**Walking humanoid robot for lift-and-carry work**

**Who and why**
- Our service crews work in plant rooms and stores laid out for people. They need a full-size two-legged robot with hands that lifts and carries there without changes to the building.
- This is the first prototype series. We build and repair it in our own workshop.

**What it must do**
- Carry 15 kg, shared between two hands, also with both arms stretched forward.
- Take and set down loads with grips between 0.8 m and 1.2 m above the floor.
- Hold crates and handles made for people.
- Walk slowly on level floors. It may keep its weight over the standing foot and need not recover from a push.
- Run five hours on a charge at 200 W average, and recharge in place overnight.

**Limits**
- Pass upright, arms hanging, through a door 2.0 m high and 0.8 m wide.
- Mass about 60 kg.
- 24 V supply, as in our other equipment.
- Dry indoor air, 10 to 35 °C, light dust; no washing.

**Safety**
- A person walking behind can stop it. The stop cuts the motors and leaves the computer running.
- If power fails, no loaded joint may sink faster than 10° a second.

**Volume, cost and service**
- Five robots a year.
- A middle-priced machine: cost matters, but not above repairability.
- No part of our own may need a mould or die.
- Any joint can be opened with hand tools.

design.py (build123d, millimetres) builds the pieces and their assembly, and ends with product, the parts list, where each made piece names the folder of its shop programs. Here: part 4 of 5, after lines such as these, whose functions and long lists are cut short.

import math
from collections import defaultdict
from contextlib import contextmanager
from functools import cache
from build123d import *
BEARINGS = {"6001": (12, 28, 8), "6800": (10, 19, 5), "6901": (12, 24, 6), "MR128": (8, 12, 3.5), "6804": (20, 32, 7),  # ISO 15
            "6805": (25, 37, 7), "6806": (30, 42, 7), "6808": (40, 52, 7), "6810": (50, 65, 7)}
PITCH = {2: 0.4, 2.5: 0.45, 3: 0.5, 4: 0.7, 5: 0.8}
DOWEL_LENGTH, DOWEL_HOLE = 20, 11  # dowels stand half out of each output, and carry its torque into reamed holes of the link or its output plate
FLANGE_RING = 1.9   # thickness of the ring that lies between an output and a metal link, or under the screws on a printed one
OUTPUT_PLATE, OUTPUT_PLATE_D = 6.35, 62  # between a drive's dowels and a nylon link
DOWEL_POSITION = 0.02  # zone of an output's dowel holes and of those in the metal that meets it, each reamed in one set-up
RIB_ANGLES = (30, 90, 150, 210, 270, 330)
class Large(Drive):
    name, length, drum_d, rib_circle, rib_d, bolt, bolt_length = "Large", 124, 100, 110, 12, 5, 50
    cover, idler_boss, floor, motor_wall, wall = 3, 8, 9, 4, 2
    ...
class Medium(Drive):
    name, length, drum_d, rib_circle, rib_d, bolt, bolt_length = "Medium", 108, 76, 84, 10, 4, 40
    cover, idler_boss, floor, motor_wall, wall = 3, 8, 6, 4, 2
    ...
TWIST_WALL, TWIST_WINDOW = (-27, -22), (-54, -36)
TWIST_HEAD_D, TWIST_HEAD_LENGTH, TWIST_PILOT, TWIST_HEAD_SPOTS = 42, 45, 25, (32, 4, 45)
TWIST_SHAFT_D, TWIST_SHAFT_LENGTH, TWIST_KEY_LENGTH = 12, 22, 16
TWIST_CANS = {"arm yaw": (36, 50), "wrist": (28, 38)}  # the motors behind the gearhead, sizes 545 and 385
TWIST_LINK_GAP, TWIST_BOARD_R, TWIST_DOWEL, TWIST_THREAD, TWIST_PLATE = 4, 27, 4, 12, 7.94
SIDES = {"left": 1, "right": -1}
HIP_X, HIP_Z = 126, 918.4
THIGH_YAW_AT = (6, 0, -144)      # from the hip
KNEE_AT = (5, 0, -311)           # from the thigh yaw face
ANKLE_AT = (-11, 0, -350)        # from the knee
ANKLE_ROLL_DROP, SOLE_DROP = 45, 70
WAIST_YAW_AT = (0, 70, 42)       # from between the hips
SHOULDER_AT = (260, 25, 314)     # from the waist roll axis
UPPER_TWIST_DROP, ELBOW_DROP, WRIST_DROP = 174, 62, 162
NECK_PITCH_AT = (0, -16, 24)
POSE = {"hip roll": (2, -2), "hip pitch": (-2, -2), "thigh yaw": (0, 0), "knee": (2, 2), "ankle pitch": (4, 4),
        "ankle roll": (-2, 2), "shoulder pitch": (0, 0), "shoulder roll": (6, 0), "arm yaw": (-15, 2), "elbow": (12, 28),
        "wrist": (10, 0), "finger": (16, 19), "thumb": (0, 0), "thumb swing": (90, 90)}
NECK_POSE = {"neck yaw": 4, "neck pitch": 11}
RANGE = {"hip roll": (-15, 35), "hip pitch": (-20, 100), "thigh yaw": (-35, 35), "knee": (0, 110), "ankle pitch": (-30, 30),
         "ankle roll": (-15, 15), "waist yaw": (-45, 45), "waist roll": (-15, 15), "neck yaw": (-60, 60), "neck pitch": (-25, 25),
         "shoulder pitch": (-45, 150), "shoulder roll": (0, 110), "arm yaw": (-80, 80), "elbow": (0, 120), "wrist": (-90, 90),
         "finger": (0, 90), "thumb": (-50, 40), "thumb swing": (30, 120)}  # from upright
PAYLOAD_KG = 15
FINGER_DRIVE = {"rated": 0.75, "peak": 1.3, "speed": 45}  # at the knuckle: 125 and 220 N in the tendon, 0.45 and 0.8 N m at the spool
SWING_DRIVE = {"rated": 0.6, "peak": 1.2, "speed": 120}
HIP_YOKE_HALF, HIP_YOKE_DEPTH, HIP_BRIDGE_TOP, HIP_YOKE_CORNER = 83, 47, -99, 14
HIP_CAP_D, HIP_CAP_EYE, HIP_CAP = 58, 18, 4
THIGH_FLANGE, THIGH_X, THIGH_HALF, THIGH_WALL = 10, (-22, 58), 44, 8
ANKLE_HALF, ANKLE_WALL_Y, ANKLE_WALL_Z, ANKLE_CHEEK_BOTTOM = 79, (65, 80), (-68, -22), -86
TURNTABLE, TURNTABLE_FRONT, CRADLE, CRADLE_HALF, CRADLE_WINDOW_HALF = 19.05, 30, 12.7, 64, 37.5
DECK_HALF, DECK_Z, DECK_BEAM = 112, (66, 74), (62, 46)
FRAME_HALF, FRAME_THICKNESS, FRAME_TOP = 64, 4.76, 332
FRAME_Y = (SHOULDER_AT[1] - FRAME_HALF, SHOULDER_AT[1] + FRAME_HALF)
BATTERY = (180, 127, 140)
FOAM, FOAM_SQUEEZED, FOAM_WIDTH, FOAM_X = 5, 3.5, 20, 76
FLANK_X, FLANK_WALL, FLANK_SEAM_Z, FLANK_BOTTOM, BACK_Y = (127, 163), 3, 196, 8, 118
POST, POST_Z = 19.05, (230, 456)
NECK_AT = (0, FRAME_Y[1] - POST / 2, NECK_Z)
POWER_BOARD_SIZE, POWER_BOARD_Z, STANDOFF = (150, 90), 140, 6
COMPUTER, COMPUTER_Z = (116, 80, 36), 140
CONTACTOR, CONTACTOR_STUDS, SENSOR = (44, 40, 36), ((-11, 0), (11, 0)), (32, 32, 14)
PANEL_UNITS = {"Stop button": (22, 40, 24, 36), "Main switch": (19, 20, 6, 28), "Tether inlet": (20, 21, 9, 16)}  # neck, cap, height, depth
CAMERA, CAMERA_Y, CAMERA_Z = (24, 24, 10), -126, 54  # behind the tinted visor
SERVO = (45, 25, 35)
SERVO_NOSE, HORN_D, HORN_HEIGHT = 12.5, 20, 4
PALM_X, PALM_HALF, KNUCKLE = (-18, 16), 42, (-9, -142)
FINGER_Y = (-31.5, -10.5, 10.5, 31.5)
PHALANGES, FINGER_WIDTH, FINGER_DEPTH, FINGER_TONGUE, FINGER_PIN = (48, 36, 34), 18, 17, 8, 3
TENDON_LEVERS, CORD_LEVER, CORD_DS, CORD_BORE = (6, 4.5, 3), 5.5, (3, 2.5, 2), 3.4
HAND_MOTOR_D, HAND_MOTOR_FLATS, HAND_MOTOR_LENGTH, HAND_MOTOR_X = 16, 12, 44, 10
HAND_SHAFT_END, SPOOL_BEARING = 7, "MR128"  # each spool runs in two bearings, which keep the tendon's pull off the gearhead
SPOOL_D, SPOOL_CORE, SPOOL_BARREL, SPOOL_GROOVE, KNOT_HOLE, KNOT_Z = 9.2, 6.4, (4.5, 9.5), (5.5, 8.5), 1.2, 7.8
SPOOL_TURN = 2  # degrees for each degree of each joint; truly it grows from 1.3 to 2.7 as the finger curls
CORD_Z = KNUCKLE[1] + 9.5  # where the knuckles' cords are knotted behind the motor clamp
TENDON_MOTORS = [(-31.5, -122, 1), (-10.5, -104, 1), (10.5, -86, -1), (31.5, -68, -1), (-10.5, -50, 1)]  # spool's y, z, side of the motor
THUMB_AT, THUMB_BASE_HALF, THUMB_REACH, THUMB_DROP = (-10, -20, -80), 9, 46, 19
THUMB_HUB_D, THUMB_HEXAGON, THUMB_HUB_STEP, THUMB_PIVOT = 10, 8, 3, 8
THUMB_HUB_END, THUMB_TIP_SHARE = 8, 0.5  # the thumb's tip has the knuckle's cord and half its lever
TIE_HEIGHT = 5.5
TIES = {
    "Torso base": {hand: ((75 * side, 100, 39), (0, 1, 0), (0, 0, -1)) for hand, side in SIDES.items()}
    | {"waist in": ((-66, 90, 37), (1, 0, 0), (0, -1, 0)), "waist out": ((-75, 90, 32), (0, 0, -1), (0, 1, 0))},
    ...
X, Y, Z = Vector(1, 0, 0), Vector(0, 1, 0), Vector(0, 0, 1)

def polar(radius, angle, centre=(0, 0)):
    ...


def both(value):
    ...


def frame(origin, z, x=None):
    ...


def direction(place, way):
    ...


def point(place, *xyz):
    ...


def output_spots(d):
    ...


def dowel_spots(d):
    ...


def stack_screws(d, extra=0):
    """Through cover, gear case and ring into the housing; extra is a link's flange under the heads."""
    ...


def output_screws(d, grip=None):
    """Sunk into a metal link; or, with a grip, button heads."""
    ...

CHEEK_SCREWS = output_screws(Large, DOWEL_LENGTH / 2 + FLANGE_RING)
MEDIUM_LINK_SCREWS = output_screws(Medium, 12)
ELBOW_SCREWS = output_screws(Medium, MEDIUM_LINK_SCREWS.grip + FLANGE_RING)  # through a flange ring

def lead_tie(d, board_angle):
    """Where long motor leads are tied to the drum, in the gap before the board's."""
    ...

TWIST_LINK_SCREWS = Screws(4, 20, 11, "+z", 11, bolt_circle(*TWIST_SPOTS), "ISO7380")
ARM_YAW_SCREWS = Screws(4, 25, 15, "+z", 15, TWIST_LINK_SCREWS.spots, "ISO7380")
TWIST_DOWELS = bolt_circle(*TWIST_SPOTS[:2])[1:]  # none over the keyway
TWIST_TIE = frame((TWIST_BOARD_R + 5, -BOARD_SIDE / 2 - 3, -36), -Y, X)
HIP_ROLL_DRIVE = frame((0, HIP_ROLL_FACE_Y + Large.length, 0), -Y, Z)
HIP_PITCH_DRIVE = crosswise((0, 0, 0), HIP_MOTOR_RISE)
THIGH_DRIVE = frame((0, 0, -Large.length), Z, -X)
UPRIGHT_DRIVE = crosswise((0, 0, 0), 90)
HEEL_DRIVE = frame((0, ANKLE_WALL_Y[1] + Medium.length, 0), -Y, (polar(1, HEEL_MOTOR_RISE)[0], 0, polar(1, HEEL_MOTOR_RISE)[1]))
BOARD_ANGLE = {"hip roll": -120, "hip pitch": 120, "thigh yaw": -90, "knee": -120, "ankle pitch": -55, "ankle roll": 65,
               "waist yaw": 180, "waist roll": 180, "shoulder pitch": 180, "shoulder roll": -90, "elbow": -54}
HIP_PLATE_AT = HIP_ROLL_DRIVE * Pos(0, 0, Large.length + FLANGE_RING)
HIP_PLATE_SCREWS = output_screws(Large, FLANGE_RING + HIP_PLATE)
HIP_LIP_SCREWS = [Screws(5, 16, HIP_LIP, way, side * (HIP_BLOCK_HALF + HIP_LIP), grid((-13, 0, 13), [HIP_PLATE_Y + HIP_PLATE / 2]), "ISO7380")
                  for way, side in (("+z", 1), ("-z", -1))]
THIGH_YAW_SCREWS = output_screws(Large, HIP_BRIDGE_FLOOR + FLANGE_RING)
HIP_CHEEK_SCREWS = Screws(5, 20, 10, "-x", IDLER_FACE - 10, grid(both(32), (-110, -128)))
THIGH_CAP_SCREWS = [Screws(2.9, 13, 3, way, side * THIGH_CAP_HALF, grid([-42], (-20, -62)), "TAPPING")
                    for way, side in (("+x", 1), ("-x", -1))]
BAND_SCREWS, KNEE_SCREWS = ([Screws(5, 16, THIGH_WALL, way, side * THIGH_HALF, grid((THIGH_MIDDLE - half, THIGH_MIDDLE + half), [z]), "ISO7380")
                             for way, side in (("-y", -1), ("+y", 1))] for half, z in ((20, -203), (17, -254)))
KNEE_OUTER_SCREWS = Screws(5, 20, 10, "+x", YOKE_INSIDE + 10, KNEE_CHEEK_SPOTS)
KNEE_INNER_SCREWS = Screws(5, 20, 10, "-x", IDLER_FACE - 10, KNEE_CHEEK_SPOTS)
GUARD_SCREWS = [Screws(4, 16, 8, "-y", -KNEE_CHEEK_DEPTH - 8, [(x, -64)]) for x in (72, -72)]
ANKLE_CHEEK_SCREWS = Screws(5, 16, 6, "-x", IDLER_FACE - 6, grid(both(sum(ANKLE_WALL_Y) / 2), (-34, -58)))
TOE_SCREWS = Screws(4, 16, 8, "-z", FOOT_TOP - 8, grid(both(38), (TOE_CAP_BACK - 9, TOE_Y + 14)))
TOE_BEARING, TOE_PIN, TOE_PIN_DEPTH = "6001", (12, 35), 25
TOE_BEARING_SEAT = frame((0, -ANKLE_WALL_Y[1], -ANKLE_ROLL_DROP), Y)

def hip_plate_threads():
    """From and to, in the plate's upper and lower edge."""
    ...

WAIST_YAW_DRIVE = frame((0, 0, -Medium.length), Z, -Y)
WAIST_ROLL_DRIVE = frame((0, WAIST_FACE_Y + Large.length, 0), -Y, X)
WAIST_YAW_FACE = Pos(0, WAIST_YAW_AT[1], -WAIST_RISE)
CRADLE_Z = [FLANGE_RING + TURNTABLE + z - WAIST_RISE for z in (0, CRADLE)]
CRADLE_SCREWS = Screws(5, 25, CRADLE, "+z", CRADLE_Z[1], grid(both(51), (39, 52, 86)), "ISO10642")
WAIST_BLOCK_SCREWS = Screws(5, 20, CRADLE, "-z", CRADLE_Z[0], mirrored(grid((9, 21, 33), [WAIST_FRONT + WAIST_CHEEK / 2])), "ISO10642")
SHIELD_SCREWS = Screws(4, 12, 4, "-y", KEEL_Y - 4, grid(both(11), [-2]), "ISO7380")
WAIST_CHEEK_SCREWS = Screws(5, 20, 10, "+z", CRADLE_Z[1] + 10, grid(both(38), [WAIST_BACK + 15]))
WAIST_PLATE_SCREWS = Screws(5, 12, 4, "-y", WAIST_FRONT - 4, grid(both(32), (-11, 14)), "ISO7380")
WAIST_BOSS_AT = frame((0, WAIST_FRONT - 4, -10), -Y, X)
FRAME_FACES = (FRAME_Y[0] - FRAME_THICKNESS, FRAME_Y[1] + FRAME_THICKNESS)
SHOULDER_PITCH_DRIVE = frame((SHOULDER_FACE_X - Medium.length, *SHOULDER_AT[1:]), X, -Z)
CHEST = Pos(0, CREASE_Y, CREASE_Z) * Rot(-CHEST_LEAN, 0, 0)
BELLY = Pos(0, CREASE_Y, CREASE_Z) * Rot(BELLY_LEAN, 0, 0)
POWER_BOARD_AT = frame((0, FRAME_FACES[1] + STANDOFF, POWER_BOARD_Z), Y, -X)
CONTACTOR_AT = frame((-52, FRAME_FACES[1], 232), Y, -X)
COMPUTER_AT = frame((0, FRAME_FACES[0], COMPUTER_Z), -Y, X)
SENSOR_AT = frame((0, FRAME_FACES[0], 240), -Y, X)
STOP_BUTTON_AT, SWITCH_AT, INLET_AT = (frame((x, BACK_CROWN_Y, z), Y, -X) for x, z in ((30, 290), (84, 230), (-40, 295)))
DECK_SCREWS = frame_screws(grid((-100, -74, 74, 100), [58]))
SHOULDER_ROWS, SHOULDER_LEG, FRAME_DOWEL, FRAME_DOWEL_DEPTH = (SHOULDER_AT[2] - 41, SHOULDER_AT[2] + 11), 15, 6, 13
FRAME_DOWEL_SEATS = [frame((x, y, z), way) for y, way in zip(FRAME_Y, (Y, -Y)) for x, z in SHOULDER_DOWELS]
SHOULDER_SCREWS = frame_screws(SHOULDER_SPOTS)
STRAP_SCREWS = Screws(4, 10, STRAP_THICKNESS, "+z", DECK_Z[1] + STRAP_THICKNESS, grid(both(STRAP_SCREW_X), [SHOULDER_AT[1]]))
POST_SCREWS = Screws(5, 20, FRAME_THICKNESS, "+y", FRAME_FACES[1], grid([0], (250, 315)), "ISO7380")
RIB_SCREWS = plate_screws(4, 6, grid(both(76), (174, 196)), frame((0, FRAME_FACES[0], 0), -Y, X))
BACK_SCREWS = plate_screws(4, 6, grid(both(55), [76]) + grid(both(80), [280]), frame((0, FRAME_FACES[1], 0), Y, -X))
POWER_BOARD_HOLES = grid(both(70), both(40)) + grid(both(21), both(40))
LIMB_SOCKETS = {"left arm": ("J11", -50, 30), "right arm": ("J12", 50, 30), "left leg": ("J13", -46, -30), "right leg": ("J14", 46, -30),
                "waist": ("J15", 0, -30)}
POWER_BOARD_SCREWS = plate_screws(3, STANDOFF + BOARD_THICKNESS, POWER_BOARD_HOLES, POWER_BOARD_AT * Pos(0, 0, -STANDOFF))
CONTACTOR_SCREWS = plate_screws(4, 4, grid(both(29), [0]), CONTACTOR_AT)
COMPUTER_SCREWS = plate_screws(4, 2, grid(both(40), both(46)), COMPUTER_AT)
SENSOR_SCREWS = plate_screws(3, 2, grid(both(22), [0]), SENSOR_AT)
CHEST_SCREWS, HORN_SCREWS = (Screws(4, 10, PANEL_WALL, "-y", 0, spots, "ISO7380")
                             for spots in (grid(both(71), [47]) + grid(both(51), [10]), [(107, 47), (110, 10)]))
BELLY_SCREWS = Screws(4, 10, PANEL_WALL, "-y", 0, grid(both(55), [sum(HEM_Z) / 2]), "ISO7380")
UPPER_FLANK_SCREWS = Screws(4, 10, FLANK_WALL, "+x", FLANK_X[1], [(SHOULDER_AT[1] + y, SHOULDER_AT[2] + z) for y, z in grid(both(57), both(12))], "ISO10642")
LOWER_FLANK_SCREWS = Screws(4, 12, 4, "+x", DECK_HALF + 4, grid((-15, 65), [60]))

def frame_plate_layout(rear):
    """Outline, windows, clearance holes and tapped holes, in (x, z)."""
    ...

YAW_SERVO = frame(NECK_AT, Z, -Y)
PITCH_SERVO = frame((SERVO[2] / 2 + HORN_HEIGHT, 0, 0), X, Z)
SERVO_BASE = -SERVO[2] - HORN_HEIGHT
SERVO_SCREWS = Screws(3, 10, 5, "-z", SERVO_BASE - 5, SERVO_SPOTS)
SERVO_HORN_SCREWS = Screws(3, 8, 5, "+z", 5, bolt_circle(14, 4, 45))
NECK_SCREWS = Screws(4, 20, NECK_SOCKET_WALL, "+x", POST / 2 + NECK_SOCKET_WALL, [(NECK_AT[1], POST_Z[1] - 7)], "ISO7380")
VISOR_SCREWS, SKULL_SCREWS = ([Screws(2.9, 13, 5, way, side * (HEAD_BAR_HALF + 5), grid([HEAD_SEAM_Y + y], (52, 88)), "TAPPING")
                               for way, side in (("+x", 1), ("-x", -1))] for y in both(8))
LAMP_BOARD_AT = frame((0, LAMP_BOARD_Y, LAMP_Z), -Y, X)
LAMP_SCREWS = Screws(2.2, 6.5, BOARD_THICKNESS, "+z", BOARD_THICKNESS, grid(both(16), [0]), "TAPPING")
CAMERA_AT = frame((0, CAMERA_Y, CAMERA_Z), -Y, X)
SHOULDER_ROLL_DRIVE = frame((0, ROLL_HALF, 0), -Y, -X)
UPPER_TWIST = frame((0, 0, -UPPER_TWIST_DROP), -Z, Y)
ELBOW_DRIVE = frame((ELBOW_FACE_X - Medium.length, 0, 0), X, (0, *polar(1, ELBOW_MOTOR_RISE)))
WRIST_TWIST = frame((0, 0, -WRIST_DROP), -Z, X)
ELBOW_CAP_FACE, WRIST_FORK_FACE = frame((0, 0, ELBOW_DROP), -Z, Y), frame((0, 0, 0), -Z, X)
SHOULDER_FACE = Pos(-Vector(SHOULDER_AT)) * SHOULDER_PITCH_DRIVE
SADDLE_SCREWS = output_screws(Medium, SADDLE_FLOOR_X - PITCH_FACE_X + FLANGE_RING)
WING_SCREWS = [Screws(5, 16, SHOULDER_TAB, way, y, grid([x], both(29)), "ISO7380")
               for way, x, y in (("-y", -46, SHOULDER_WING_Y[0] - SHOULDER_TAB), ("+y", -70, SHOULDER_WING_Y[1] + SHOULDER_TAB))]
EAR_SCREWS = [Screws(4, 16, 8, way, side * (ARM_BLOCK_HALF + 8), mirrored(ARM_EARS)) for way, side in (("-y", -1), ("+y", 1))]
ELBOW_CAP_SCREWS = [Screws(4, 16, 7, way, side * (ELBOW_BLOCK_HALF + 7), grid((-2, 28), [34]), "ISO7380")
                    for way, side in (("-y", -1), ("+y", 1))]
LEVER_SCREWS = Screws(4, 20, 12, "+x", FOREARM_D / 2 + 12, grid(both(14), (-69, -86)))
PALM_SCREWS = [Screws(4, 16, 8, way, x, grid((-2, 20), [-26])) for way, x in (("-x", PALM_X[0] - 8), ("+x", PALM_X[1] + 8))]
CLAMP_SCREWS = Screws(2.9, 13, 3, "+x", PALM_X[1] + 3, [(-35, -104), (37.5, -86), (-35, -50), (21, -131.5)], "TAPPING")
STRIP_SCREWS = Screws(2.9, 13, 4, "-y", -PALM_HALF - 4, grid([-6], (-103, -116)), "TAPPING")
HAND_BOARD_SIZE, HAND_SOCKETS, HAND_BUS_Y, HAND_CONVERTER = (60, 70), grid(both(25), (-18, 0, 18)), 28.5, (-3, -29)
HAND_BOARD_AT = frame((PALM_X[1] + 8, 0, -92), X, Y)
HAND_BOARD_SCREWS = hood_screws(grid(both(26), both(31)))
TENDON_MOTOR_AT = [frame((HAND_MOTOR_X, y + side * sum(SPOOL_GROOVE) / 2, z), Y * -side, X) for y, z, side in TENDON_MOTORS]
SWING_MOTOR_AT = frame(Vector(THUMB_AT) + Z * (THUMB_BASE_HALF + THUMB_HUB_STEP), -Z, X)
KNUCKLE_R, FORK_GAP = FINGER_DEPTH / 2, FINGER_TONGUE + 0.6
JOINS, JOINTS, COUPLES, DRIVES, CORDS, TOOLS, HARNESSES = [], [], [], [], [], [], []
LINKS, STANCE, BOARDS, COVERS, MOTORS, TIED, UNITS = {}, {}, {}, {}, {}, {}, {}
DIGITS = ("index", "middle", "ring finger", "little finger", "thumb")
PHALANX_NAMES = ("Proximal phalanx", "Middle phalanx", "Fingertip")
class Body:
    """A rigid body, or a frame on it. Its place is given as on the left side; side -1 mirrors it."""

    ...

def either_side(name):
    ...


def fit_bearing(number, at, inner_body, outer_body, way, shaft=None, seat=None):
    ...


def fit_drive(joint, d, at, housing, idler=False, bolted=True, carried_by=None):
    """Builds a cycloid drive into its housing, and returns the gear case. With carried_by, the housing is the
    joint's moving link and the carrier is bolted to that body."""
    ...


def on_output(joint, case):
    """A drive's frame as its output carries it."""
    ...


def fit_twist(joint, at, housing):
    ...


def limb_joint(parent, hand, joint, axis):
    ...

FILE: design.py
def build_leg(hand):
    pelvis = Body("pelvis", Pos(HIP_X, 0, HIP_Z), SIDES[hand])
    hip = limb_joint(pelvis, hand, "hip roll", -Y)
    yoke = limb_joint(hip, hand, "hip pitch", -X)
    thigh = limb_joint(yoke * Pos(THIGH_YAW_AT), hand, "thigh yaw", Z)
    shin = limb_joint(thigh * Pos(KNEE_AT), hand, "knee", X)
    ankle = limb_joint(shin * Pos(ANKLE_AT), hand, "ankle pitch", -X)
    foot = limb_joint(ankle * Pos(0, 0, -ANKLE_ROLL_DROP), hand, "ankle roll", -Y)

    fit_drive(hip.name, Large, pelvis * HIP_ROLL_DRIVE, "Pelvis-1")
    (hip * HIP_PLATE_AT * Pos(0, 0, -FLANGE_RING)).fit("Large flange ring")
    (hip * HIP_PLATE_AT).fit("Hip plate")
    (hip * HIP_ROLL_DRIVE).screw(HIP_PLATE_SCREWS)
    with hip.aside(f"{hand} hip", -Y):
        fit_drive(yoke.name, Large, hip * HIP_PITCH_DRIVE, hip.fit("Hip housing"), idler=True)
    hip.screw(*HIP_LIP_SCREWS)

    with yoke.aside(f"{hand} thigh", X):
        housing = thigh.fit("Thigh drum")
        fit_drive(thigh.name, Large, thigh * THIGH_DRIVE, housing, bolted=False, carried_by=yoke)
        thigh.fit("Thigh", -Z, 60)
        (thigh * THIGH_DRIVE).screw(stack_screws(Large, THIGH_FLANGE))
        thigh.fit("Thigh cap", -Y)
        thigh.screw(*THIGH_CAP_SCREWS)
        with yoke.aside(f"{hand} hip yoke", Z, 40):
            fork = yoke.fit("Hip yoke")
            yoke.inserts(fork, HIP_CHEEK_SCREWS)
            for drive in (HIP_PITCH_DRIVE, Pos(THIGH_YAW_AT) * THIGH_DRIVE):
                (yoke * drive).output_plate(Large, fork)
        (yoke * Pos(THIGH_YAW_AT) * THIGH_DRIVE).screw_through_ring(Large, THIGH_YAW_SCREWS)
    (yoke * HIP_PITCH_DRIVE).screw_through_ring(Large, CHEEK_SCREWS)
    (yoke * frame((HIP_YOKE_HALF - HIP_CAP, 0, 0), X)).fit("Hip cap", press=TIED["Hip yoke", yoke.side][0])
    yoke.fit("Hip cheek", -X, 13, Y * -140, press=UNITS[yoke.name, "idler"])
    yoke.screw(HIP_CHEEK_SCREWS)

    with thigh.aside(f"{hand} band", X, 90):
        thigh.inserts(thigh.fit("Thigh band"), *BAND_SCREWS)
    with thigh.aside(f"{hand} knee", -X, 92, Y * -140):
        housing = thigh.fit("Knee housing")
        thigh.inserts(housing, *KNEE_SCREWS)
        fit_drive(shin.name, Large, thigh * Pos(KNEE_AT) * UPRIGHT_DRIVE, housing, idler=True)
    thigh.screw(*BAND_SCREWS, *KNEE_SCREWS)

    with shin.aside(f"{hand} shin", X):
        housing = shin.fit("Shin")
        shin.inserts(housing, KNEE_OUTER_SCREWS, KNEE_INNER_SCREWS)
        fit_drive(ankle.name, Large, shin * Pos(ANKLE_AT) * UPRIGHT_DRIVE, housing, idler=True)
        with shin.aside(f"{hand} knee cheek", X, 40):
            cheek = shin.fit("Knee outer cheek")
            shin.inserts(cheek, GUARD_SCREWS[0])
            (shin * UPRIGHT_DRIVE).output_plate(Large, cheek)
        shin.screw(KNEE_OUTER_SCREWS)
    (shin * UPRIGHT_DRIVE).screw_through_ring(Large, CHEEK_SCREWS)
    shin.inserts(shin.fit("Knee inner cheek", -X, 20, press=UNITS[shin.name, "idler"]), GUARD_SCREWS[1])
    shin.fit("Knee guard", -Y)
    shin.screw(KNEE_INNER_SCREWS, *GUARD_SCREWS)

    heel = ankle * Pos(0, 0, -ANKLE_ROLL_DROP) * HEEL_DRIVE
    with ankle.aside(f"{hand} foot", X, 140):
        housing = foot.fit("Foot")
        fit_drive(foot.name, Medium, foot * HEEL_DRIVE, housing, carried_by=ankle)
        with ankle.aside(f"{hand} ankle yoke", -Y, 20):
            cross = ankle.fit("Ankle yoke")
            ankle.inserts(cross, ANKLE_CHEEK_SCREWS)
            (ankle * UPRIGHT_DRIVE).output_plate(Large, cross)
            heel.output_plate(Medium, cross)
            rings = fit_bearing(TOE_BEARING, ankle * TOE_BEARING_SEAT, foot.name, ankle.name, -Z, seat=cross)
        heel.screw(MEDIUM_LINK_SCREWS, onward=direction(HEEL_DRIVE.inverse(), Z * 120))
        with foot.aside(f"{hand} toe", -Y):
            cap = foot.fit("Toe cap")
            foot.inserts(cap, TOE_SCREWS)
            pin = (foot * frame((0, BEARINGS[TOE_BEARING][2] - ANKLE_WALL_Y[1], 0), -Y)).fit("Toe pin", -Z, press=cap)
            JOINS.append([rings[0], pin, "press"])
        foot.screw(TOE_SCREWS)
        (foot * Pos(0, 0, -SOLE_DROP)).fit("Sole", -Z, glue=housing)
    (ankle * UPRIGHT_DRIVE).screw_through_ring(Large, CHEEK_SCREWS)
    ankle.fit("Ankle cheek", -X, 20, press=UNITS[ankle.name, "idler"])
    ankle.screw(ANKLE_CHEEK_SCREWS)


def build_waist():
    pelvis = LINKS["pelvis"] = Body("pelvis", Pos(0, 0, HIP_Z))
    housing = pelvis.fit("Pelvis")
    pelvis.inserts(housing, SHIELD_SCREWS)
    yoke = (pelvis * Pos(WAIST_YAW_AT)).hinge("waist yaw", Z, 0, RANGE["waist yaw"]) * WAIST_YAW_FACE.inverse()
    torso = yoke.hinge("waist roll", -Y, 0, RANGE["waist roll"])
    for hand in SIDES:
        build_leg(hand)
    fit_drive(yoke.name, Medium, pelvis * Pos(WAIST_YAW_AT) * WAIST_YAW_DRIVE, housing)
    (yoke * WAIST_YAW_FACE).fit("Medium flange ring")
    yoke.fit("Waist turntable")
    (yoke * WAIST_YAW_FACE * WAIST_YAW_DRIVE).screw(output_screws(Medium))
    yoke.fit("Waist cradle")
    yoke.screw(CRADLE_SCREWS)
    with torso.aside("torso base", Z, 120):
        base = torso.fit("Torso base")
        torso.inserts(base, *DECK_SCREWS, STRAP_SCREWS)
        for side in SIDES.values():
            Body(torso.name, torso.place, side).inserts(base, LOWER_FLANK_SCREWS)
        fit_drive(torso.name, Large, torso * WAIST_ROLL_DRIVE, base, idler=True, carried_by=yoke)
        with yoke.aside("waist block", -Y, 40):
            block = yoke.fit("Waist block")
            yoke.inserts(block, WAIST_BLOCK_SCREWS, WAIST_PLATE_SCREWS)
            (yoke * WAIST_ROLL_DRIVE).output_plate(Large, block)
        (yoke * WAIST_ROLL_DRIVE).screw_through_ring(Large, CHEEK_SCREWS)
    yoke.screw(WAIST_BLOCK_SCREWS)
    yoke.fit("Waist cheek", Y, press=UNITS[torso.name, "idler"])
    (yoke * WAIST_BOSS_AT).fit("Waist boss", glue=yoke.fit("Waist plate", -Y))
    yoke.screw(WAIST_CHEEK_SCREWS, WAIST_PLATE_SCREWS)
    return torso


def build_torso(torso):
    deck = torso * Pos(0, SHOULDER_AT[1], DECK_Z[1])
    pack = deck.fit("Battery")  # charged in place; it comes out forward, with the chest and the front frame plate off
    for x in both(FOAM_X):
        (deck * Pos(x, 0, BATTERY[2])).fit("Battery pad", glue=pack)
    deck.fit("Battery strap", Z, 150)
    (torso * frame((0, FRAME_Y[0], 0), -Y, X)).fit("Front frame plate")
    (torso * frame((0, FRAME_FACES[1], 0), -Y, X)).fit("Rear frame plate", -Z)
    (torso * Pos(0, NECK_AT[1])).fit("Neck post")
    torso.screw(STRAP_SCREWS, *DECK_SCREWS, POST_SCREWS)
    board = torso * POWER_BOARD_AT
    board.step([(board * Pos(*spot, -STANDOFF)).put("Board spacer") for spot in POWER_BOARD_HOLES], Z)
    for piece, place, screws in (("Power board", POWER_BOARD_AT, POWER_BOARD_SCREWS), ("Contactor", CONTACTOR_AT, CONTACTOR_SCREWS),
                                 ("Computer", COMPUTER_AT, COMPUTER_SCREWS), ("Inertial sensor", SENSOR_AT, SENSOR_SCREWS)):
        (torso * place).fit(piece)
        torso.screw(screws)


def string_cord(line, diameter, finish):
    through = [[body.name, body.point(*spot), body.way(way[0] if way else -Z)] for body, spot, *way in line]
    CORDS.append({"d": diameter, "finish": finish, "through": through})


def build_digit(name, root, links, angle, limits, winch, route, knot):
    """A finger or thumb on its root, with its tendon and a return cord for each joint. winch: the tendon's spool and motor."""
    (spool, motor), thumb = winch, name.endswith("thumb")
    share = THUMB_TIP_SHARE if thumb else 1
    tendon, cord = [*route, (root, (-TENDON_LEVERS[0], 0, 10))], [knot, (root, (CORD_LEVER, 0, 7))]
    for index in links:
        length = PHALANGES[index]
        body = root.hinge(f"{name} joint {index + 1}", Y, share * (angle - limits[0])) if index else root.hinge(name, Y, angle, limits)
        UNITS[body.name, "fork"] = body.fit(PHALANX_NAMES[index], -Z, 25)
        if index or thumb:
            (root * frame((0, -FINGER_WIDTH / 2, 0), Y)).fit("Finger pin", -Z, 20, press=UNITS[root.name, "fork"])
        if index:  # so the cords share the tendon's travel in free air; round an object, a link that has touched stays and the rest curl on
            COUPLES.append({"follows": body.name, "drive": name, "ratio": share, "cable": True})
        tendon += [(body, (-TENDON_LEVERS[index], 0, -10)), (body, (-TENDON_LEVERS[min(index + 1, 2)], 0, 10 - length))]
        cord += [(body, (CORD_LEVER, 0, z)) for z in (-10, 11 - length if index == 2 else 3 - length / 2)]
        string_cord(cord, CORD_DS[0 if thumb else index], "black rubber")
        cord = [(body, (CORD_LEVER, 0, z)) for z in (-3 - length / 2, 10 - length)]
        root = body * Pos(0, 0, -length)
    COUPLES.append({"follows": spool, "drive": name, "ratio": SPOOL_TURN * (1 + share * (len(links) - 1)), "cable": True})
    DRIVES.append({"joint": name, "by": motor, **FINGER_DRIVE})
    string_cord(tendon, 0.8, "white plastic")

def build_hand(hand, wrist):
    palm, winches, right = wrist.fit("Palm"), [], hand == "right"
    wrist.inserts(palm, *PALM_SCREWS)
    for digit, place in zip(DIGITS, TENDON_MOTOR_AT):
        case = (wrist * place).unmirrored()
        shaft = case.hinge(f"{hand} {digit} spool", Z * wrist.side * direction(place, Z).Y)
        with wrist.aside(f"{hand} {digit} winch", X, 25):
            spool = shaft.fit("Spool")
            for z, way in ((SPOOL_BARREL[0] - BEARINGS[SPOOL_BEARING][2], -Z), (SPOOL_BARREL[1], Z)):
                fit_bearing(SPOOL_BEARING, case * Pos(0, 0, z), shaft.name, case.name, way, spool)
            motor = [case.put("Hand motor"), shaft.put("Hand motor shaft")]
            case.step(motor, -Z)
        winches.append((shaft.name, motor))
        UNITS[hand, digit] = motor[0]
    routes = [[(Body(spool, wrist.place, wrist.side), (HAND_MOTOR_X - SPOOL_CORE / 2 - 0.4, y, z))] for (spool, _), (y, z, _) in zip(winches, TENDON_MOTORS)]
    for digit, y, winch, route in zip(DIGITS, FINGER_Y, winches, routes):
        with wrist.aside(f"{hand} {digit}", -Z, 25):
            build_digit(f"{hand} {digit}", wrist * Pos(KNUCKLE[0], y, KNUCKLE[1]), (0, 1, 2), POSE["finger"][right], RANGE["finger"],
                        winch, route, (wrist, (PALM_X[1] + 3, y, CORD_Z), -X))
    (wrist * frame((KNUCKLE[0], -PALM_HALF, KNUCKLE[1]), Y)).fit("Knuckle rod", -Z, 90, press=palm)

    swing = limb_joint(wrist * Pos(THUMB_AT), hand, "thumb swing", -Z) * Rot(0, 0, -90)
    with wrist.aside(f"{hand} thumb", -Y):
        base = UNITS[swing.name, "fork"] = swing.fit("Thumb base")
        route = routes[4] + [(wrist, (0, TENDON_MOTORS[4][0], THUMB_AT[2] + 2)), (wrist * Pos(THUMB_AT), (6.5, 6.5, -2), -X - Y),
                             (swing, (2, 0, -2), X), (swing, (THUMB_REACH - 10, 0, -2), X)]
        build_digit(f"{hand} thumb", swing * Pos(THUMB_REACH, 0, -THUMB_DROP), (0, 2), POSE["thumb"][right], RANGE["thumb"],
                    winches[4], route, (swing, (THUMB_REACH + KNUCKLE_R, 0, -2), -X))
    shaft = swing * frame((0, 0, THUMB_BASE_HALF + THUMB_HUB_STEP), -Z, X)
    shaft.fit("Thumb hub", -Z, 70, press=base)
    motor = [(wrist * SWING_MOTOR_AT).put("Hand motor"), shaft.put("Hand motor shaft")]
    wrist.step(motor, Z, 70)
    UNITS[hand, "swing"] = motor[0]
    DRIVES.append({"joint": swing.name, "by": motor, **SWING_DRIVE})
    for piece, way, screws in (("Palm strip", -Y, STRIP_SCREWS), ("Motor clamp", X, CLAMP_SCREWS)):
        wrist.fit(piece, way)
        wrist.screw(screws)
    board = (wrist * HAND_BOARD_AT).unmirrored("x")
    BOARDS[f"{hand} hand"], COVERS[f"{hand} hand"] = board.fit("Hand board"), board.fit("Hand cover")
    board.screw(HAND_BOARD_SCREWS)
    TOOLS.append({"on": palm, "at": wrist.point(PALM_X[0], 0, -120), "payload_kg": PAYLOAD_KG / 2})


def build_arm(hand, torso):
    torso = Body(torso.name, torso.place, SIDES[hand])
    shoulder = limb_joint(torso * Pos(SHOULDER_AT), hand, "shoulder pitch", -X)
    upper = limb_joint(shoulder, hand, "shoulder roll", -Y)
    elbow = limb_joint(upper * Pos(0, 0, -UPPER_TWIST_DROP), hand, "arm yaw", Z) * Pos(0, 0, -ELBOW_DROP)
    forearm = limb_joint(elbow, hand, "elbow", -X)
    wrist = limb_joint(forearm * Pos(0, 0, -WRIST_DROP), hand, "wrist", Z)

    with torso.aside(f"{hand} shoulder root", X, 120):
        housing = torso.fit("Shoulder root")
        torso.inserts(housing, *SHOULDER_SCREWS, UPPER_FLANK_SCREWS)
        fit_drive(shoulder.name, Medium, torso * SHOULDER_PITCH_DRIVE, housing)
    for seat in FRAME_DOWEL_SEATS:
        plate = "Front frame plate-1" if seat.position.Y < SHOULDER_AT[1] else "Rear frame plate-1"
        (torso * seat * Pos(0, 0, FRAME_DOWEL_DEPTH - DOWEL_LENGTH)).fit(f"Dowel {FRAME_DOWEL}", -Z, 25, press=plate)
    torso.screw(*SHOULDER_SCREWS)
    for piece, screws in (("Upper flank", UPPER_FLANK_SCREWS), ("Lower flank", LOWER_FLANK_SCREWS)):
        torso.fit(piece, X, 60)
        torso.screw(screws)
    with shoulder.aside(f"{hand} saddle", X, 40):
        (shoulder * SHOULDER_FACE).output_plate(Medium, shoulder.fit("Shoulder saddle"))
    (shoulder * SHOULDER_FACE).screw_through_ring(Medium, SADDLE_SCREWS)
    with shoulder.aside(f"{hand} shoulder", X):
        housing = shoulder.fit("Shoulder housing")
        shoulder.inserts(housing, *WING_SCREWS)
        fit_drive(upper.name, Medium, shoulder * SHOULDER_ROLL_DRIVE, housing, idler=True)
    shoulder.screw(WING_SCREWS[0])
    shoulder.screw(WING_SCREWS[1], onward=Y * 60)

    with upper.aside(f"{hand} upper arm", -Y):
        housing = upper.fit("Arm drum")
        upper.inserts(housing, *EAR_SCREWS)
        fit_twist(elbow.name, upper * UPPER_TWIST, housing)
        with elbow.aside(f"{hand} elbow cap", -Z, 40):
            (elbow * ELBOW_CAP_FACE).fit("Twist output plate", -Z, glue=elbow.fit("Elbow cap"))
        (elbow * ELBOW_CAP_FACE * Pos(0, 0, ARM_YAW_SCREWS.grip - FLANGE_RING)).fit("Twist flange ring")
        (elbow * ELBOW_CAP_FACE).screw(ARM_YAW_SCREWS)
        with upper.aside(f"{hand} front strap", -Y, 40):
            (upper * SHOULDER_ROLL_DRIVE).output_plate(Medium, upper.fit("Front strap"))
        upper.screw(EAR_SCREWS[0])
    (upper * SHOULDER_ROLL_DRIVE).screw(MEDIUM_LINK_SCREWS)
    upper.fit("Rear strap", Y, press=UNITS[upper.name, "idler"])
    upper.screw(EAR_SCREWS[1])
    with elbow.aside(f"{hand} elbow", -Z):
        housing = elbow.fit("Elbow housing")
        elbow.inserts(housing, *ELBOW_CAP_SCREWS)
        gear_case = fit_drive(forearm.name, Medium, elbow * ELBOW_DRIVE, housing)
        (elbow * ELBOW_DRIVE * Rot(0, 0, RIB_ANGLES[3])).fit("Elbow bumper", X, glue=gear_case)
    elbow.screw(*ELBOW_CAP_SCREWS)

    with forearm.aside(f"{hand} forearm", X):
        housing = forearm.fit("Forearm")
        forearm.inserts(housing, LEVER_SCREWS)
        fit_twist(wrist.name, forearm * WRIST_TWIST, housing)
        forearm.fit("Elbow lever", X)
        forearm.screw(LEVER_SCREWS)
        wrist.fit("Wrist fork", -Z)
        (wrist * WRIST_FORK_FACE).screw(TWIST_LINK_SCREWS)
        with wrist.aside(f"{hand} hand", -Z):
            build_hand(hand, wrist)
        wrist.screw(*PALM_SCREWS)
    (forearm * ELBOW_DRIVE).screw_through_ring(Medium, ELBOW_SCREWS)


def fit_servo(joint, case):
    servo = [case.put("Neck servo"), on_output(joint, case).put("Neck servo horn")]
    case.step(servo, Z)
    case.screw(SERVO_SCREWS)
    UNITS[joint] = servo[0], case
    DRIVES.append({"joint": joint, "by": servo, "rated": 1, "peak": 3, "speed": 90})


def build_head(torso):
    neck = (torso * Pos(NECK_AT)).hinge("neck yaw", Z, NECK_POSE["neck yaw"], RANGE["neck yaw"])
    head = (neck * Pos(NECK_PITCH_AT)).hinge("neck pitch", X, NECK_POSE["neck pitch"], RANGE["neck pitch"])
    with torso.aside("neck", Z):
        torso.fit("Neck base")
        fit_servo(neck.name, torso * YAW_SERVO)
    torso.screw(NECK_SCREWS)
    neck.fit("Neck bracket")
    neck.screw(SERVO_HORN_SCREWS)
    fit_servo(head.name, neck * Pos(NECK_PITCH_AT) * PITCH_SERVO)
    head.fit("Head frame", X)
    (head * PITCH_SERVO).screw(SERVO_HORN_SCREWS)
    for piece, place in (("Camera", CAMERA_AT), ("Lamp board", LAMP_BOARD_AT)):
        (head * place).fit(piece)
        (head * place).screw(LAMP_SCREWS)
    head.fit("Skull", Y, 130)
    head.fit("Lamp lens", -Y, glue=head.fit("Visor", -Y, 110))
    head.screw(*SKULL_SCREWS, *VISOR_SCREWS)


def close_torso(torso):
    LINKS["pelvis"].fit("Pelvis shield", -Y, 60)
    LINKS["pelvis"].screw(SHIELD_SCREWS)
    rib = torso.fit("Chest rib", -Y)
    torso.screw(RIB_SCREWS)
    halves = [Body(torso.name, torso.place, side) for side in SIDES.values()]
    for at, piece, screws in ((torso * CHEST, "Chest panel", CHEST_SCREWS), (torso * BELLY, "Belly panel", BELLY_SCREWS),
                              *[(half * CHEST, "Chest horn", HORN_SCREWS) for half in halves]):
        at.inserts(rib, screws)
        at.fit(piece, -Y)
        at.screw(screws)
    for half in halves:
        JOINS.append([(half * BELLY).fit("Belly side", -Y, glue="Belly panel-1"), TIED["Chest horn", half.side][0], "glue"])
    with torso.aside("back", Y):
        torso.fit("Back cover")
        for piece, place in (("Stop button", STOP_BUTTON_AT), ("Main switch", SWITCH_AT), ("Tether inlet", INLET_AT)):
            (torso * place).fit(piece, Z, 50)
            (torso * place * Pos(0, 0, -FLANK_WALL - 4)).fit(f"{piece} nut", -Z, 50)
    torso.screw(BACK_SCREWS)


def build_robot():
    torso = build_waist()
    build_torso(torso)
    for hand in SIDES:
        build_arm(hand, torso)
    build_head(torso)
    close_torso(torso)


# ================================================================ wiring
BUS = ("VM", "VM", "GND", "GND", "VLOGIC", "CANH", "CANL")  # two contacts and two wires share each pole of the motors' supply
COMPUTER_PINS = ["VLOGIC", "GND", "SERVO", "GND", "ENABLE", "STOPPED", "PACKVOLTS", "RAILVOLTS",
                 *[f"CAN{line}{k}" for k in range(1, len(LIMB_SOCKETS) + 1) for line in "HL"]]
SERVO_PINS = ("GND", "+12V", "SERVO")  # Molex 5264, as on bus servos
HEAD_PINS = {"yaw": SERVO_PINS, "pitch": SERVO_PINS, "lamp": ("+12V", "GND")}
LEG_JOINTS = ("hip roll", "hip pitch", "thigh yaw", "knee", "ankle pitch", "ankle roll")
TIED_LEADS = {"hip roll": "Pelvis", "hip pitch": "Hip housing", "knee": "Knee housing", "waist yaw": "Pelvis", "waist roll": "Torso base",
              "arm yaw": "Arm drum", "wrist": "Forearm"}
SLEEVED = ("shoulder roll", "arm yaw", "elbow", "ankle roll")
MAIN_AMPS = 36
COVERS_OFF = "Lamp board-1"  # the last piece before head and torso are closed
CUT_LENGTHS = {"hip roll leads": [65, 95], "hip pitch leads": [65, 95], "thigh yaw leads": [120], "knee leads": [61, 95],
               "ankle pitch leads": [95], "ankle roll leads": [65], "waist yaw leads": [105, 70], "waist roll leads": [135, 95],
               "shoulder pitch leads": [185], "shoulder roll leads": [100], "elbow leads": [55], "hip roll bus": [110, 255, 110],
               "hip pitch bus": [140, 70], "thigh yaw bus": [120, 200, 135], "knee bus": [150, 75, 145],
               "ankle pitch bus": [182, 130, 95], "ankle roll bus": [155], "shoulder pitch bus": [125, 125, 95],
               "shoulder roll bus": [110, 180, 68], "arm yaw bus": [95, 150, 145], "elbow bus": [245], "wrist bus": [205, 125],
               "hand bus": [100, 205, 110], "index leads": [90], "middle leads": [70], "ring finger leads": [75],
               "little finger leads": [95], "thumb leads": [75], "swing leads": [115], "head": [200, 98, 128, 158, 75, 110, 90, 180, 255],
               "battery": [195], "contactor": [120, 145], "coil": [135], "buttons": [135, 200], "tether": [200], "computer": [275],
               "inertial sensor": [45], "waist roll bus": [140, 145], "waist yaw bus": [120, 200, 135], "arm yaw leads": [130, 60],
               "wrist leads": [120, 60]}


class Harness:
    def __init__(self, name, after=COVERS_OFF):
        self.lengths = iter(CUT_LENGTHS.get(either_side(name), ()))
        self.ends, self.holds, self.runs, self.wires, self.cables = {}, {}, [], [], []
        HARNESSES.append({"name": name, "after": after, "ends": self.ends, "holds": self.holds, "runs": self.runs, "wires": self.wires,
                          "cables": self.cables})

    def plug(self, key, board, reference):
        self.ends[key] = {"board": board, "ref": reference, "keyed": "labelled, and cut to reach its own socket"}
        return key

    def end(self, key, copy, by, body, spot, out, row=X, **more):
        self.ends[key] = {"on": copy, "by": by, "at": body.point(*spot), "out": body.way(out), "row": body.way(row), **more}
        return key

    def hold(self, body, spot, along, **by):
        key = f"h{len(self.holds) + 1}"
        self.holds[key] = {**by, "at": body.point(*spot), "along": body.way(along)}
        return key

    def tie(self, piece, key, side=1, radius=3):
        (spot, normal, along), (copy, body) = TIES[piece][key], copy_of(piece, side)
        return self.hold(body, Vector(spot) + Vector(normal).normalized() * (TIE_HEIGHT + radius), Vector(along), tie=copy)

    def run(self, first, *rest, cover=None):
        """Ends and holds in turn, with the points by which the fitter leads the wires between them."""
        via = [first]
        for station in rest:
            via += [next(self.lengths, 0), station] if isinstance(via[-1], str) else [station]
        self.runs.append({"via": via, "cover": cover} if cover else via)

    def wire(self, net, start, end, gauge, colour, amps=0.05):
        self.wires.append([net, start, end, f"AWG{gauge} {colour} silicone", amps])

    def cable(self, kind, diameter, start, end, cores):
        """cores: net, its pin at each end, colour."""
        self.cables.append({"kind": kind, "d": diameter, "from": start, "to": end,
                            "cores": [[net, str(a), str(b), colour, 0.05] for net, a, b, colour in cores]})

    def can_pair(self, start, end, pin, high, low):
        self.cable("2x0.34 twisted pair torsion robot cable, 120 ohm", 3.2, start, end, [(high, pin, pin, "red"), (low, pin + 1, pin + 1, "black")])


def copy_of(piece, side):
    return TIED.get((piece, side)) or TIED[piece, 1]


def points(body, *spots):
    return [body.point(*spot) for spot in spots]


def wire_motor(joint):
    copy, at, d = MOTORS[joint]
    kind = either_side(joint)
    leads = Harness(f"{joint} leads", f"@{joint}" if kind == "knee" else COVERS[joint])
    if d:
        angle = BOARD_ANGLE[kind]
        way, tags, clear = math.copysign(1, angle), d.motor_z + d.gearhead_length + d.motor_length + 1.5, (d.rib_circle + d.rib_d) / 2 + 5
        out = Z if kind == "shoulder roll" else Y * way
        level = {"shoulder roll": tags + 12, "shoulder pitch": d.board_z + 5, "knee": tags - 1}.get(kind, d.board_z + 26)
        leads.end("motor", copy, "solder", at, (d.offset, 11 * way, tags), out, pitch=5)
        way_round = [at.point(*polar(clear, way * a), level) for a in range(30, abs(angle) - 25, 30)]
        if kind in TIED_LEADS:
            housing = copy_of(TIED_LEADS[kind], at.side)[0]
            way_round[-2] = leads.hold(at * lead_tie(d, angle), (0, 0, TIE_HEIGHT + 2.3), X, tie=housing)
        way_round.append(at.point(*polar(clear + 6, angle - 14 * way), d.board_z + 18))
    else:
        (can, length), head_end, middle = TWIST_CANS[kind], TWIST_WALL[0] - TWIST_HEAD_LENGTH, sum(TWIST_WINDOW) / 2
        beside = -TWIST_HEAD_D / 2 - 2.5
        leads.end("motor", copy, "lead", at, (0, -can / 2 - 1.5, head_end - length + 6), Z, pitch=2)
        tie = leads.hold(at * TWIST_TIE, (0, 0, TIE_HEIGHT + 2.3), X, tie=copy_of(TIED_LEADS[kind], at.side)[0])
        way_round = [*points(at, (0, beside, head_end - 4), (0, beside, middle - 12), (1, -36, middle), (12, -37, middle + 6)), tie,
                     at.point(56, -24, middle + 4)]
    leads.run("motor", *way_round, leads.plug("board", BOARDS[joint], "J3"), cover="black sleeve")
    for pin, (net, colour) in enumerate((("MA", "red"), ("MB", "black")), 1):
        leads.wire(net, f"motor.{pin}", f"board.{pin}", {Large: 16, Medium: 20, None: 22}[d], colour, d.amps if d else 3)


def wire_bus(limb, side, gauge, amps, ways):
    """A limb's bus from the power board, board by board. A way lists ties as (piece, bridge), and points."""
    reference = LIMB_SOCKETS[limb][0]
    source = "Power board-1", reference
    for joint, way in ways.items():
        bus = Harness(f"{joint} bus")
        stations = [bus.tie(*station, side) if isinstance(station, tuple) else station for station in way]
        cover = "black braid" if either_side(joint) in SLEEVED else "twisted"
        bus.run(bus.plug("from", *source), *stations, bus.plug("to", BOARDS[joint], "J1"), cover=cover)
        if either_side(joint) == "shoulder roll":  # its contacts are threaded through the flank, and then pushed into their housing
            bus.ends["to"]["fitted_in_place"] = True
        *supply, logic, high, low = [f"{net}{reference[-1]}>{net}" if source[1] == reference and net != "GND" else net for net in BUS]
        for pin, net in enumerate(supply, 1):
            bus.wire(net, f"from.{pin}", f"to.{pin}", gauge, "black" if net == "GND" else "red", amps / 2)
        bus.wire(logic, "from.5", "to.5", 22, "red", 0.1)
        bus.can_pair("from", "to", 6, high, low)
        source = BOARDS[joint], "J2"


def wire_leg(hand, side):
    torso, pelvis = (Body(name, LINKS[name].place, side) for name in ("waist roll", "pelvis"))
    hip, yoke, thigh, shin, ankle, foot = (LINKS[f"{hand} {joint}"] for joint in LEG_JOINTS)
    knee = thigh * Pos(KNEE_AT)
    wire_bus(f"{hand} leg", side, 16, 12, {
        hip.name: [*points(torso, (54, 138, 98), (76, 116, 66)), ("Torso base", hand), *points(pelvis, (74, 122, 105), (126, 152, 110)),
                   ("Pelvis", hand), pelvis.point(200, 124, -28)],
        yoke.name: [*points(hip, (62, 120, -52), (24, 100, -72)), ("Hip housing", "lip"), hip.point(20, 28, -70)],
        thigh.name: [*points(hip, (16, 10, -76), (24, -28, -62)), ("Hip housing", "under"), *points(yoke, (-46, -14, -76), (-34, 50, -72)),
                     ("Hip yoke", "back"), *points(thigh, (-26, 72, -20), (-12, 84, -44))],
        shin.name: [*points(thigh, (6, 74, -70), (18, 66, -128)), ("Thigh", "back"), ("Thigh band", "back"), *points(knee, (20, 66, 10), (26, 76, -26))],
        ankle.name: [*points(knee, (2, 72, -42), (-30, 76, -56)), ("Shin", "top"), ("Shin", "low"), shin.point(15, 60, -296)],
        foot.name: points(ankle, (4, 62, 58), (-14, 98, 62), (-8, 112, 26))})


def wire_arm(hand, side):
    torso = Body("waist roll", LINKS["waist roll"].place, side)
    shoulder, upper, twist, forearm, wrist = (LINKS[f"{hand} {joint}"] for joint in ("shoulder pitch", "shoulder roll", "arm yaw", "elbow", "wrist"))
    elbow = twist * Pos(0, 0, -ELBOW_DROP)
    wire_bus(f"{hand} arm", side, 20, 5, {
        shoulder.name: [*points(torso, (66, 134, 176), (104, 112, 204)), ("Rear frame plate", hand), torso.point(112, 106, 320), ("Shoulder root", "in"),
                        torso.point(134, 40, 380)],
        upper.name: [*points(torso, (116, 40, 384), (120, 76, 380)), ("Shoulder root", "out"), *points(shoulder, (-66, 44, 68), (-78, -12, 56)),
                     ("Shoulder housing", "in"), shoulder.point(-12, -25, 64)],
        twist.name: [*points(shoulder, (-14, -12, 66), (-44, -10, 54)), ("Shoulder housing", "out"), shoulder.point(-26, 80, 38),
                     ("Rear strap", "back"), upper.point(8, 72, -128)],
        forearm.name: [upper.point(-4, 74, -150), *points(elbow, (6, 104, 20), (13, 72, -48))],
        wrist.name: [*points(elbow, (-8, 70, -58), (-34, 76, -44), (-22, 40, -50)), ("Forearm", "back"), *points(forearm, (22, 44, -120), (58, 20, -126))],
        f"{hand} hand": [*points(forearm, (58, 16, -140), (36, 42, -145)), ("Forearm", "wrist"), *points(forearm, (-52, 52, -136), (-52, 52, -184)),
                         ("Wrist fork", "back"), *points(wrist, (44, 34, -26), (56, 12, -60))]})


def wire_hand(hand, side):
    wrist, board = LINKS[f"{hand} wrist"], BOARDS[f"{hand} hand"]
    sockets = dict(zip((*DIGITS, "swing"), ((1, 0), (1, 1), (-1, 0), (-1, 1), (1, 2), (-1, 2))))  # edge of the board, row
    for (digit, (edge, row)), place in zip(sockets.items(), (*TENDON_MOTOR_AT, SWING_MOTOR_AT)):
        leads, swing = Harness(f"{hand} {digit} leads", COVERS[f"{hand} hand"]), digit == "swing"
        back = point(place, 0, 0, -HAND_MOTOR_LENGTH) + (Vector(0, -HAND_MOTOR_D / 2, -6) if swing else Vector())
        level = HAND_BOARD_AT.position.Z + HAND_SOCKETS[row][1]
        leads.end("motor", UNITS[hand, digit], "lead", wrist, back, Y * edge, Z, pitch=1)
        way = points(wrist, (back.X + 3, edge * (PALM_HALF + 4), back.Z), (26, edge * (PALM_HALF + 7), (back.Z + level) / 2), (46, edge * 33, level))
        leads.run("motor", *way, leads.plug("board", board, f"J{2 + row + 3 * (edge * side > 0)}"))
        k = 1 + row + 3 * (edge * side > 0)
        for pin, net in enumerate((f"MA{k}", f"MB{k}", "+3V3", "GND", f"A{k}", f"B{k}"), 1):
            leads.wire(net, f"motor.{pin}", f"board.{pin}", 28, "black" if net == "GND" else "red", 0.3 if pin < 3 else 0.02)


def wire_head(torso):
    neck, head, loom = LINKS["neck yaw"], LINKS["neck pitch"], Harness("head")
    beside = -POST / 2 - 2.6
    low, high = (loom.hold(torso, (beside, NECK_AT[1], z), Z, tie="Neck post-1") for z in (334, 420))
    bracket = loom.tie("Neck bracket", "side", radius=2)
    for key, joint in (("yaw", neck.name), ("pitch", head.name)):
        copy, case = UNITS[joint]
        loom.end(key, copy, "SPOX 3", case, (SERVO[0] - SERVO_NOSE, 0, SERVO_BASE + 8), X, Y)
    loom.run(loom.plug("board", "Power board-1", "J6"), *points(torso, (-4, 124, 190), (-8, 108, 262), (-28, 92, 288)), low, cover="ties")
    loom.run(low, torso.point(-24, 64, 384), high)
    loom.run(high, *points(torso, (-22, 56, 446), (-8, 24, 462)), "yaw")
    loom.run(high, *points(torso, (-30, 70, 456), (-36, 44, 490)), bracket)
    loom.run(bracket, neck.point(-22, -16, 78), "pitch")
    loom.run(bracket, head.point(-46, -20, 62), loom.tie("Head frame", "back", radius=1.3), head.point(0, -66, 68), loom.plug("lamp", "Lamp board-1", "J1"))
    pins = [(key, pin, net) for key, nets in HEAD_PINS.items() for pin, net in enumerate(nets, 1)]
    for k, (key, pin, net) in enumerate(pins, 1):
        loom.wire(net, f"board.{k}", f"{key}.{pin}", 24, "black" if net == "GND" else "red", 0.05 if net == "SERVO" or key == "lamp" else 0.9)
    loom.run(bracket, *points(head, (-34, -30, 58), (-4, -48, CAMERA_Z)), loom.end("camera", "Camera-1", "JST GH 4", head * CAMERA_AT, (0, 0, 0), -Z))
    loom.run(low, *points(torso, (-20, 50, 300), (-36, -50, 290)),
             loom.end("computer", "Computer-1", "USB-A", torso * COMPUTER_AT, (-36, COMPUTER[1] / 2, 24), Y))
    cores = [(net, pin, pin, colour) for pin, (net, colour) in enumerate((("+5V", "red"), ("D-", "white"), ("D+", "green"), ("GND", "black")), 1)]
    loom.cable("4x0.08 screened flex cable, USB 2.0 pair", 2.8, "computer", "camera", cores)


def wire_torso(torso):
    board, socket = "Power board-1", (SHOULDER_AT[1] + 35.5, DECK_Z[1] + BATTERY[2] + 3)
    loom = Harness("battery")
    loom.run(loom.end("pack", "Battery-1", "XT90", torso, (14, *socket), Z), *points(torso, (30, 78, 250), (38, 112, 232), (22, 152, 184)),
             loom.plug("board", board, "J1"))
    loom.wire("GND", "pack.1", "board.1", 8, "black", MAIN_AMPS)
    loom.wire("BAT", "pack.2", "board.2", 8, "red", MAIN_AMPS)

    loom = Harness("contactor")
    contactor = torso * CONTACTOR_AT
    loom.plug("board", board, "J2")
    for pin, (net, stud) in enumerate(zip(("SWITCHED", "BAT"), CONTACTOR_STUDS), 1):
        loom.end(net, "Contactor-1", "ring M5", contactor, (*stud, CONTACTOR[2]), -Y, Z)
        loom.run("board", torso.point(10 - 18 * pin, 152, 176 - 14 * pin), net)
        loom.wire(net, f"board.{pin}", f"{net}.1", 8, "red", MAIN_AMPS)

    loom = Harness("coil")
    loom.run(loom.end("coil", "Contactor-1", "lead", contactor, (-14, -CONTACTOR[1] / 2, 26), -Y, pitch=2), torso.point(-18, 126, 188),
             torso.point(28, 126, 176), loom.plug("board", board, "J3"))
    loom.wire("COIL", "coil.1", "board.1", 24, "red", 0.1)
    loom.wire("COILRETURN", "coil.2", "board.2", 24, "black", 0.1)

    loom = Harness("buttons")
    loom.plug("board", board, "J4")
    for key, piece, place, first, nets, amps in (("switch", "Main switch", SWITCH_AT, 1, ("KEY", "VLOGIC"), 1.5),
                                                 ("stop", "Stop button", STOP_BUTTON_AT, 3, ("VLOGIC", "COIL"), 0.1)):
        unit, depth = torso * place, PANEL_UNITS[piece][3]
        loom.run("board", torso.point(72, 140, 160), unit.point(-12, -20, -depth - 18), loom.end(key, f"{piece}-1", "screw", unit, (0, 0, -depth), -Z, pitch=8))
        for pin, net in enumerate(nets):
            loom.wire(net, f"board.{first + pin}", f"{key}.{pin + 1}", 22, "red", amps)

    loom = Harness("tether")
    loom.run(loom.end("pack", "Battery-1", "XT60", torso, (-14, *socket), Z), *points(torso, (-30, 50, 300), (-44, 100, 312)),
             loom.end("inlet", "Tether inlet-1", "solder", torso * INLET_AT, (0, 0, -PANEL_UNITS["Tether inlet"][3]), -Z, pitch=6))
    loom.wire("GND", "pack.1", "inlet.1", 14, "black", 10)
    loom.wire("CHARGE", "pack.2", "inlet.2", 14, "red", 10)

    loom, computer = Harness("computer"), torso * COMPUTER_AT
    loom.run(loom.plug("board", board, "J5"), *points(torso, (-78, 138, 140), (-98, 90, 140), (-98, -40, 140)),
             loom.end("computer", "Computer-1", "Micro-Fit 2x9", computer, (-COMPUTER[0] / 2, 0, 24), -X, Y), cover="ties")
    for pin, net in enumerate(COMPUTER_PINS, 1):
        if net.startswith("CANH"):
            loom.can_pair("board", "computer", pin, net, COMPUTER_PINS[pin])
        elif not net.startswith("CANL"):
            loom.wire(net, f"board.{pin}", f"computer.{pin}", 22 if pin < 3 else 24, "black" if net == "GND" else "red", 1 if pin < 3 else 0.05)

    loom = Harness("inertial sensor")
    loom.run(loom.end("computer", "Computer-1", "JST GH 4", computer, (0, COMPUTER[1] / 2, 24), Y),
             loom.end("sensor", "Inertial sensor-1", "JST GH 4", torso * SENSOR_AT, (0, -SENSOR[1] / 2, 8), -Y))
    for pin, net in enumerate(("+5V", "GND", "TX>RX", "RX>TX"), 1):
        loom.wire(net, f"computer.{pin}", f"sensor.{pin}", 28, "red" if pin % 2 else "black")

    wire_bus("waist", -1, 20, 4, {
        "waist roll": [*points(torso, (-10, 138, 92), (-44, 124, 46)), ("Torso base", "waist in"), *points(torso, (-72, 30, 30), (-76, -14, 10))],
        "waist yaw": [torso.point(-76, 14, 0), ("Torso base", "waist out"), *points(torso, (-58, 118, -4), (-62, 150, -50)), ("Pelvis", "waist"),
                      *points(LINKS["pelvis"], (14, 166, 46), (4, 166, 16))]})


def wire_robot():
    for joint in MOTORS:
        wire_motor(joint)
    for hand, side in SIDES.items():
        wire_leg(hand, side)
        wire_arm(hand, side)
        wire_hand(hand, side)
    wire_head(LINKS["waist roll"])
    wire_torso(LINKS["waist roll"])


# ================================================================ bill of pieces
BLACK_NYLON, CREAM_NYLON = ("PA12", "#1b1b1d plastic"), ("PA12", "#ddd0b6 plastic")
BLACK_PETG, CREAM_PETG = ("PETG", "#1b1b1d plastic"), ("PETG", "#ddd0b6 plastic")
RED_PETG, GREY_PETG = ("PETG", "#c8351e plastic"), ("PETG", "#a5a5a8 plastic")
GLOSS, CLEAR, RUBBER, BOARD = ("PA12", "#0e1128 paint"), ("resin", "#e4ecff plastic"), ("rubber", "#2c6670 rubber"), ("FR4", "black plastic")
PLATE, BAR = ("aluminium 6061-T6", "#1e1e20 anodised"), ("aluminium 6061-T6", "#55565a anodised")
ALLOY, HARD_ALLOY = ("aluminium 7075-T6", "aluminium"), ("aluminium 7075-T6", "#1e1e20 anodised")
SHEET, STEEL, TOOL_STEEL = ("aluminium 5052-H32", "aluminium"), ("alloy steel 42CrMo4", "steel"), ("tool steel O1", "steel")
TUBE, SPRING_STEEL, TINTED = ("aluminium 6061-T6", "aluminium"), ("spring steel", "steel"), ("resin", "#0e1128 paint")

MADE = [
    (CREAM_NYLON, ["Pelvis", "Pelvis shield", "Hip yoke", "Hip cap", "Hip cheek", "Thigh band", "Toe cap", "Front strap", "Rear strap",
        "Elbow cap", "Elbow lever", "Wrist fork", "Palm strip"]),
    (PLATE, ["Waist turntable", "Front frame plate", "Rear frame plate", "Hip plate", "Twist retainer"]),
    (HARD_ALLOY, ["Waist cradle", "Large ring", "Large wheel", "Medium ring", "Medium wheel"]),
    (BLACK_NYLON, ["Waist block", "Waist cheek", "Torso base", "Shoulder root", "Upper flank", "Lower flank", "Back cover",
        "Chest rib", "Neck base", "Neck bracket", "Head frame", "Hip housing", "Thigh drum", "Thigh", "Knee housing",
        "Knee outer cheek", "Knee inner cheek", "Shin", "Ankle yoke", "Ankle cheek", "Foot", "Shoulder saddle", "Shoulder housing",
        "Arm drum", "Elbow housing", "Forearm", "Palm", "Motor clamp", "Proximal phalanx", "Middle phalanx", "Fingertip", "Thumb base",
        "Large gear case", "Large gear cover", "Large idler cover", "Medium gear case", "Medium gear cover", "Medium idler cover",
        "Board cover", "Hand cover"]),
    (BLACK_PETG, ["Waist plate"]),
    (GREY_PETG, ["Waist boss"]),
    (SHEET, ["Battery strap", "Large flange ring", "Medium flange ring", "Twist flange ring", "Twist spacer"]),
    (CREAM_PETG, ["Chest panel", "Chest horn", "Belly panel", "Belly side", "Thigh cap", "Knee guard"]),
    (BAR, ["Neck post"]),
    (GLOSS, ["Skull"]),
    (TINTED, ["Visor"]),
    (CLEAR, ["Lamp lens"]),
    (RUBBER, ["Sole"]),
    (RED_PETG, ["Elbow bumper"]),
    (ALLOY, ["Spool", "Thumb hub", "Large carrier", "Medium carrier", "Twist hub"]),
    (TUBE, ["Large bearing sleeve", "Medium bearing sleeve", "Output plate", "Medium output plate", "Twist output plate"]),
    (STEEL, ["Large pinion", "Medium pinion"]),
    (TOOL_STEEL, ["Large eccentric", "Medium eccentric", "Large disc", "Medium disc"]),
    (SPRING_STEEL, ["Large cam washer", "Medium cam washer"]),
    (BOARD, ["Joint board", "Hand board", "Power board", "Lamp board"]),
]
SCREW_SIZES = [("ISO10642", 3, 10), ("ISO10642", 3, 8), ("ISO10642", 4, 10), ("ISO10642", 4, 12), ("ISO10642", 5, 20),
               ("ISO10642", 5, 25), ("ISO4762", 3, 10), ("ISO4762", 3, 12), ("ISO4762", 3, 6), ("ISO4762", 3, 8), ("ISO4762", 4, 10),
               ("ISO4762", 4, 12), ("ISO4762", 4, 16), ("ISO4762", 4, 20), ("ISO4762", 4, 6), ("ISO4762", 4, 8), ("ISO4762", 5, 16),
               ("ISO4762", 5, 20), ("ISO4762", 5, 60), ("ISO7380", 4, 10), ("ISO7380", 4, 12), ("ISO7380", 4, 16), ("ISO7380", 4, 20),
               ("ISO7380", 4, 25), ("ISO7380", 4, 40), ("ISO7380", 5, 12), ("ISO7380", 5, 16), ("ISO7380", 5, 20), ("ISO7380", 5, 35),
               ("ISO7380", 5, 50), ("TAPPING", 2.2, 6.5), ("TAPPING", 2.2, 9.5), ("TAPPING", 2.9, 13)]


def tapped(size, spots, z, depth):
    return [{"male": False, "d": size, "pitch": PITCH[size], "from": [*spot, z], "to": [*spot, z + depth]} for spot in spots]


def planned_threads():
    threads = {f"{d.name} carrier": tapped(d.bolt, output_spots(d), d.length, -2.5 * d.bolt) for d in (Large, Medium)}
    threads["Twist hub"] = tapped(4, TWIST_LINK_SCREWS.spots, 0, -TWIST_THREAD)
    threads["Hip plate"] = [{"male": False, "d": 5, "pitch": PITCH[5], "from": a, "to": b} for a, b in hip_plate_threads()]
    threads["Waist turntable"] = tapped(CRADLE_SCREWS.size, CRADLE_SCREWS.spots, CRADLE_Z[0], -TURNTABLE)
    threads["Waist cradle"] = tapped(WAIST_CHEEK_SCREWS.size, WAIST_CHEEK_SCREWS.spots, CRADLE_Z[1], -CRADLE)
    across = [(POST_SCREWS.size, [[0, y, z] for y in both(POST / 2)]) for _, z in POST_SCREWS.spots]
    across += [(NECK_SCREWS.size, [[x, 0, z] for x in both(POST / 2)]) for _, z in NECK_SCREWS.spots]
    threads["Neck post"] = [{"male": False, "d": size, "pitch": PITCH[size], "from": a, "to": b} for size, (a, b) in across]
    for name, rear in (("Front frame plate", False), ("Rear frame plate", True)):
        threads[name] = [hole for size, *spot in frame_plate_layout(rear)[3] for hole in tapped(size, [spot], 0, FRAME_THICKNESS)]
    return threads


def dowel_tolerances(spots, pilot, face, into, y=0):
    """An output's dowel holes, from the face that they stand in and two opposite ones among them."""
    holes = [[u, v + y, face + into * OUTPUT_PLATE / 2] for u, v in spots]
    return {"datums": [[0, y + pilot / 2 + 1, face], *holes[::math.ceil(len(holes) / 2)]],
            "features": [{"at": hole, "position": DOWEL_POSITION} for hole in holes]}


def tolerances():
    large, medium, twist = (dowel_spots(Large), Large.pilot), (dowel_spots(Medium), Medium.pilot), (TWIST_DOWELS, TWIST_SHAFT_D)
    return {"Large carrier": dowel_tolerances(*large, Large.length, -1),
            "Output plate": dowel_tolerances(*large, 0, 1),
            "Hip plate": dowel_tolerances(*large, 0, 1),
            "Medium carrier": dowel_tolerances(*medium, Medium.length, -1),
            "Medium output plate": dowel_tolerances(*medium, 0, 1),
            "Waist turntable": dowel_tolerances(*medium, CRADLE_Z[0] - TURNTABLE, 1, WAIST_YAW_AT[1]),
            "Twist hub": dowel_tolerances(*twist, 0, -1),
            "Twist output plate": dowel_tolerances(*twist, 0, 1)}


def bought(name, material, grams, finish=None, **more):
    return {"bought": name, "material": material, "grams": grams, "finish": finish or material, **more}
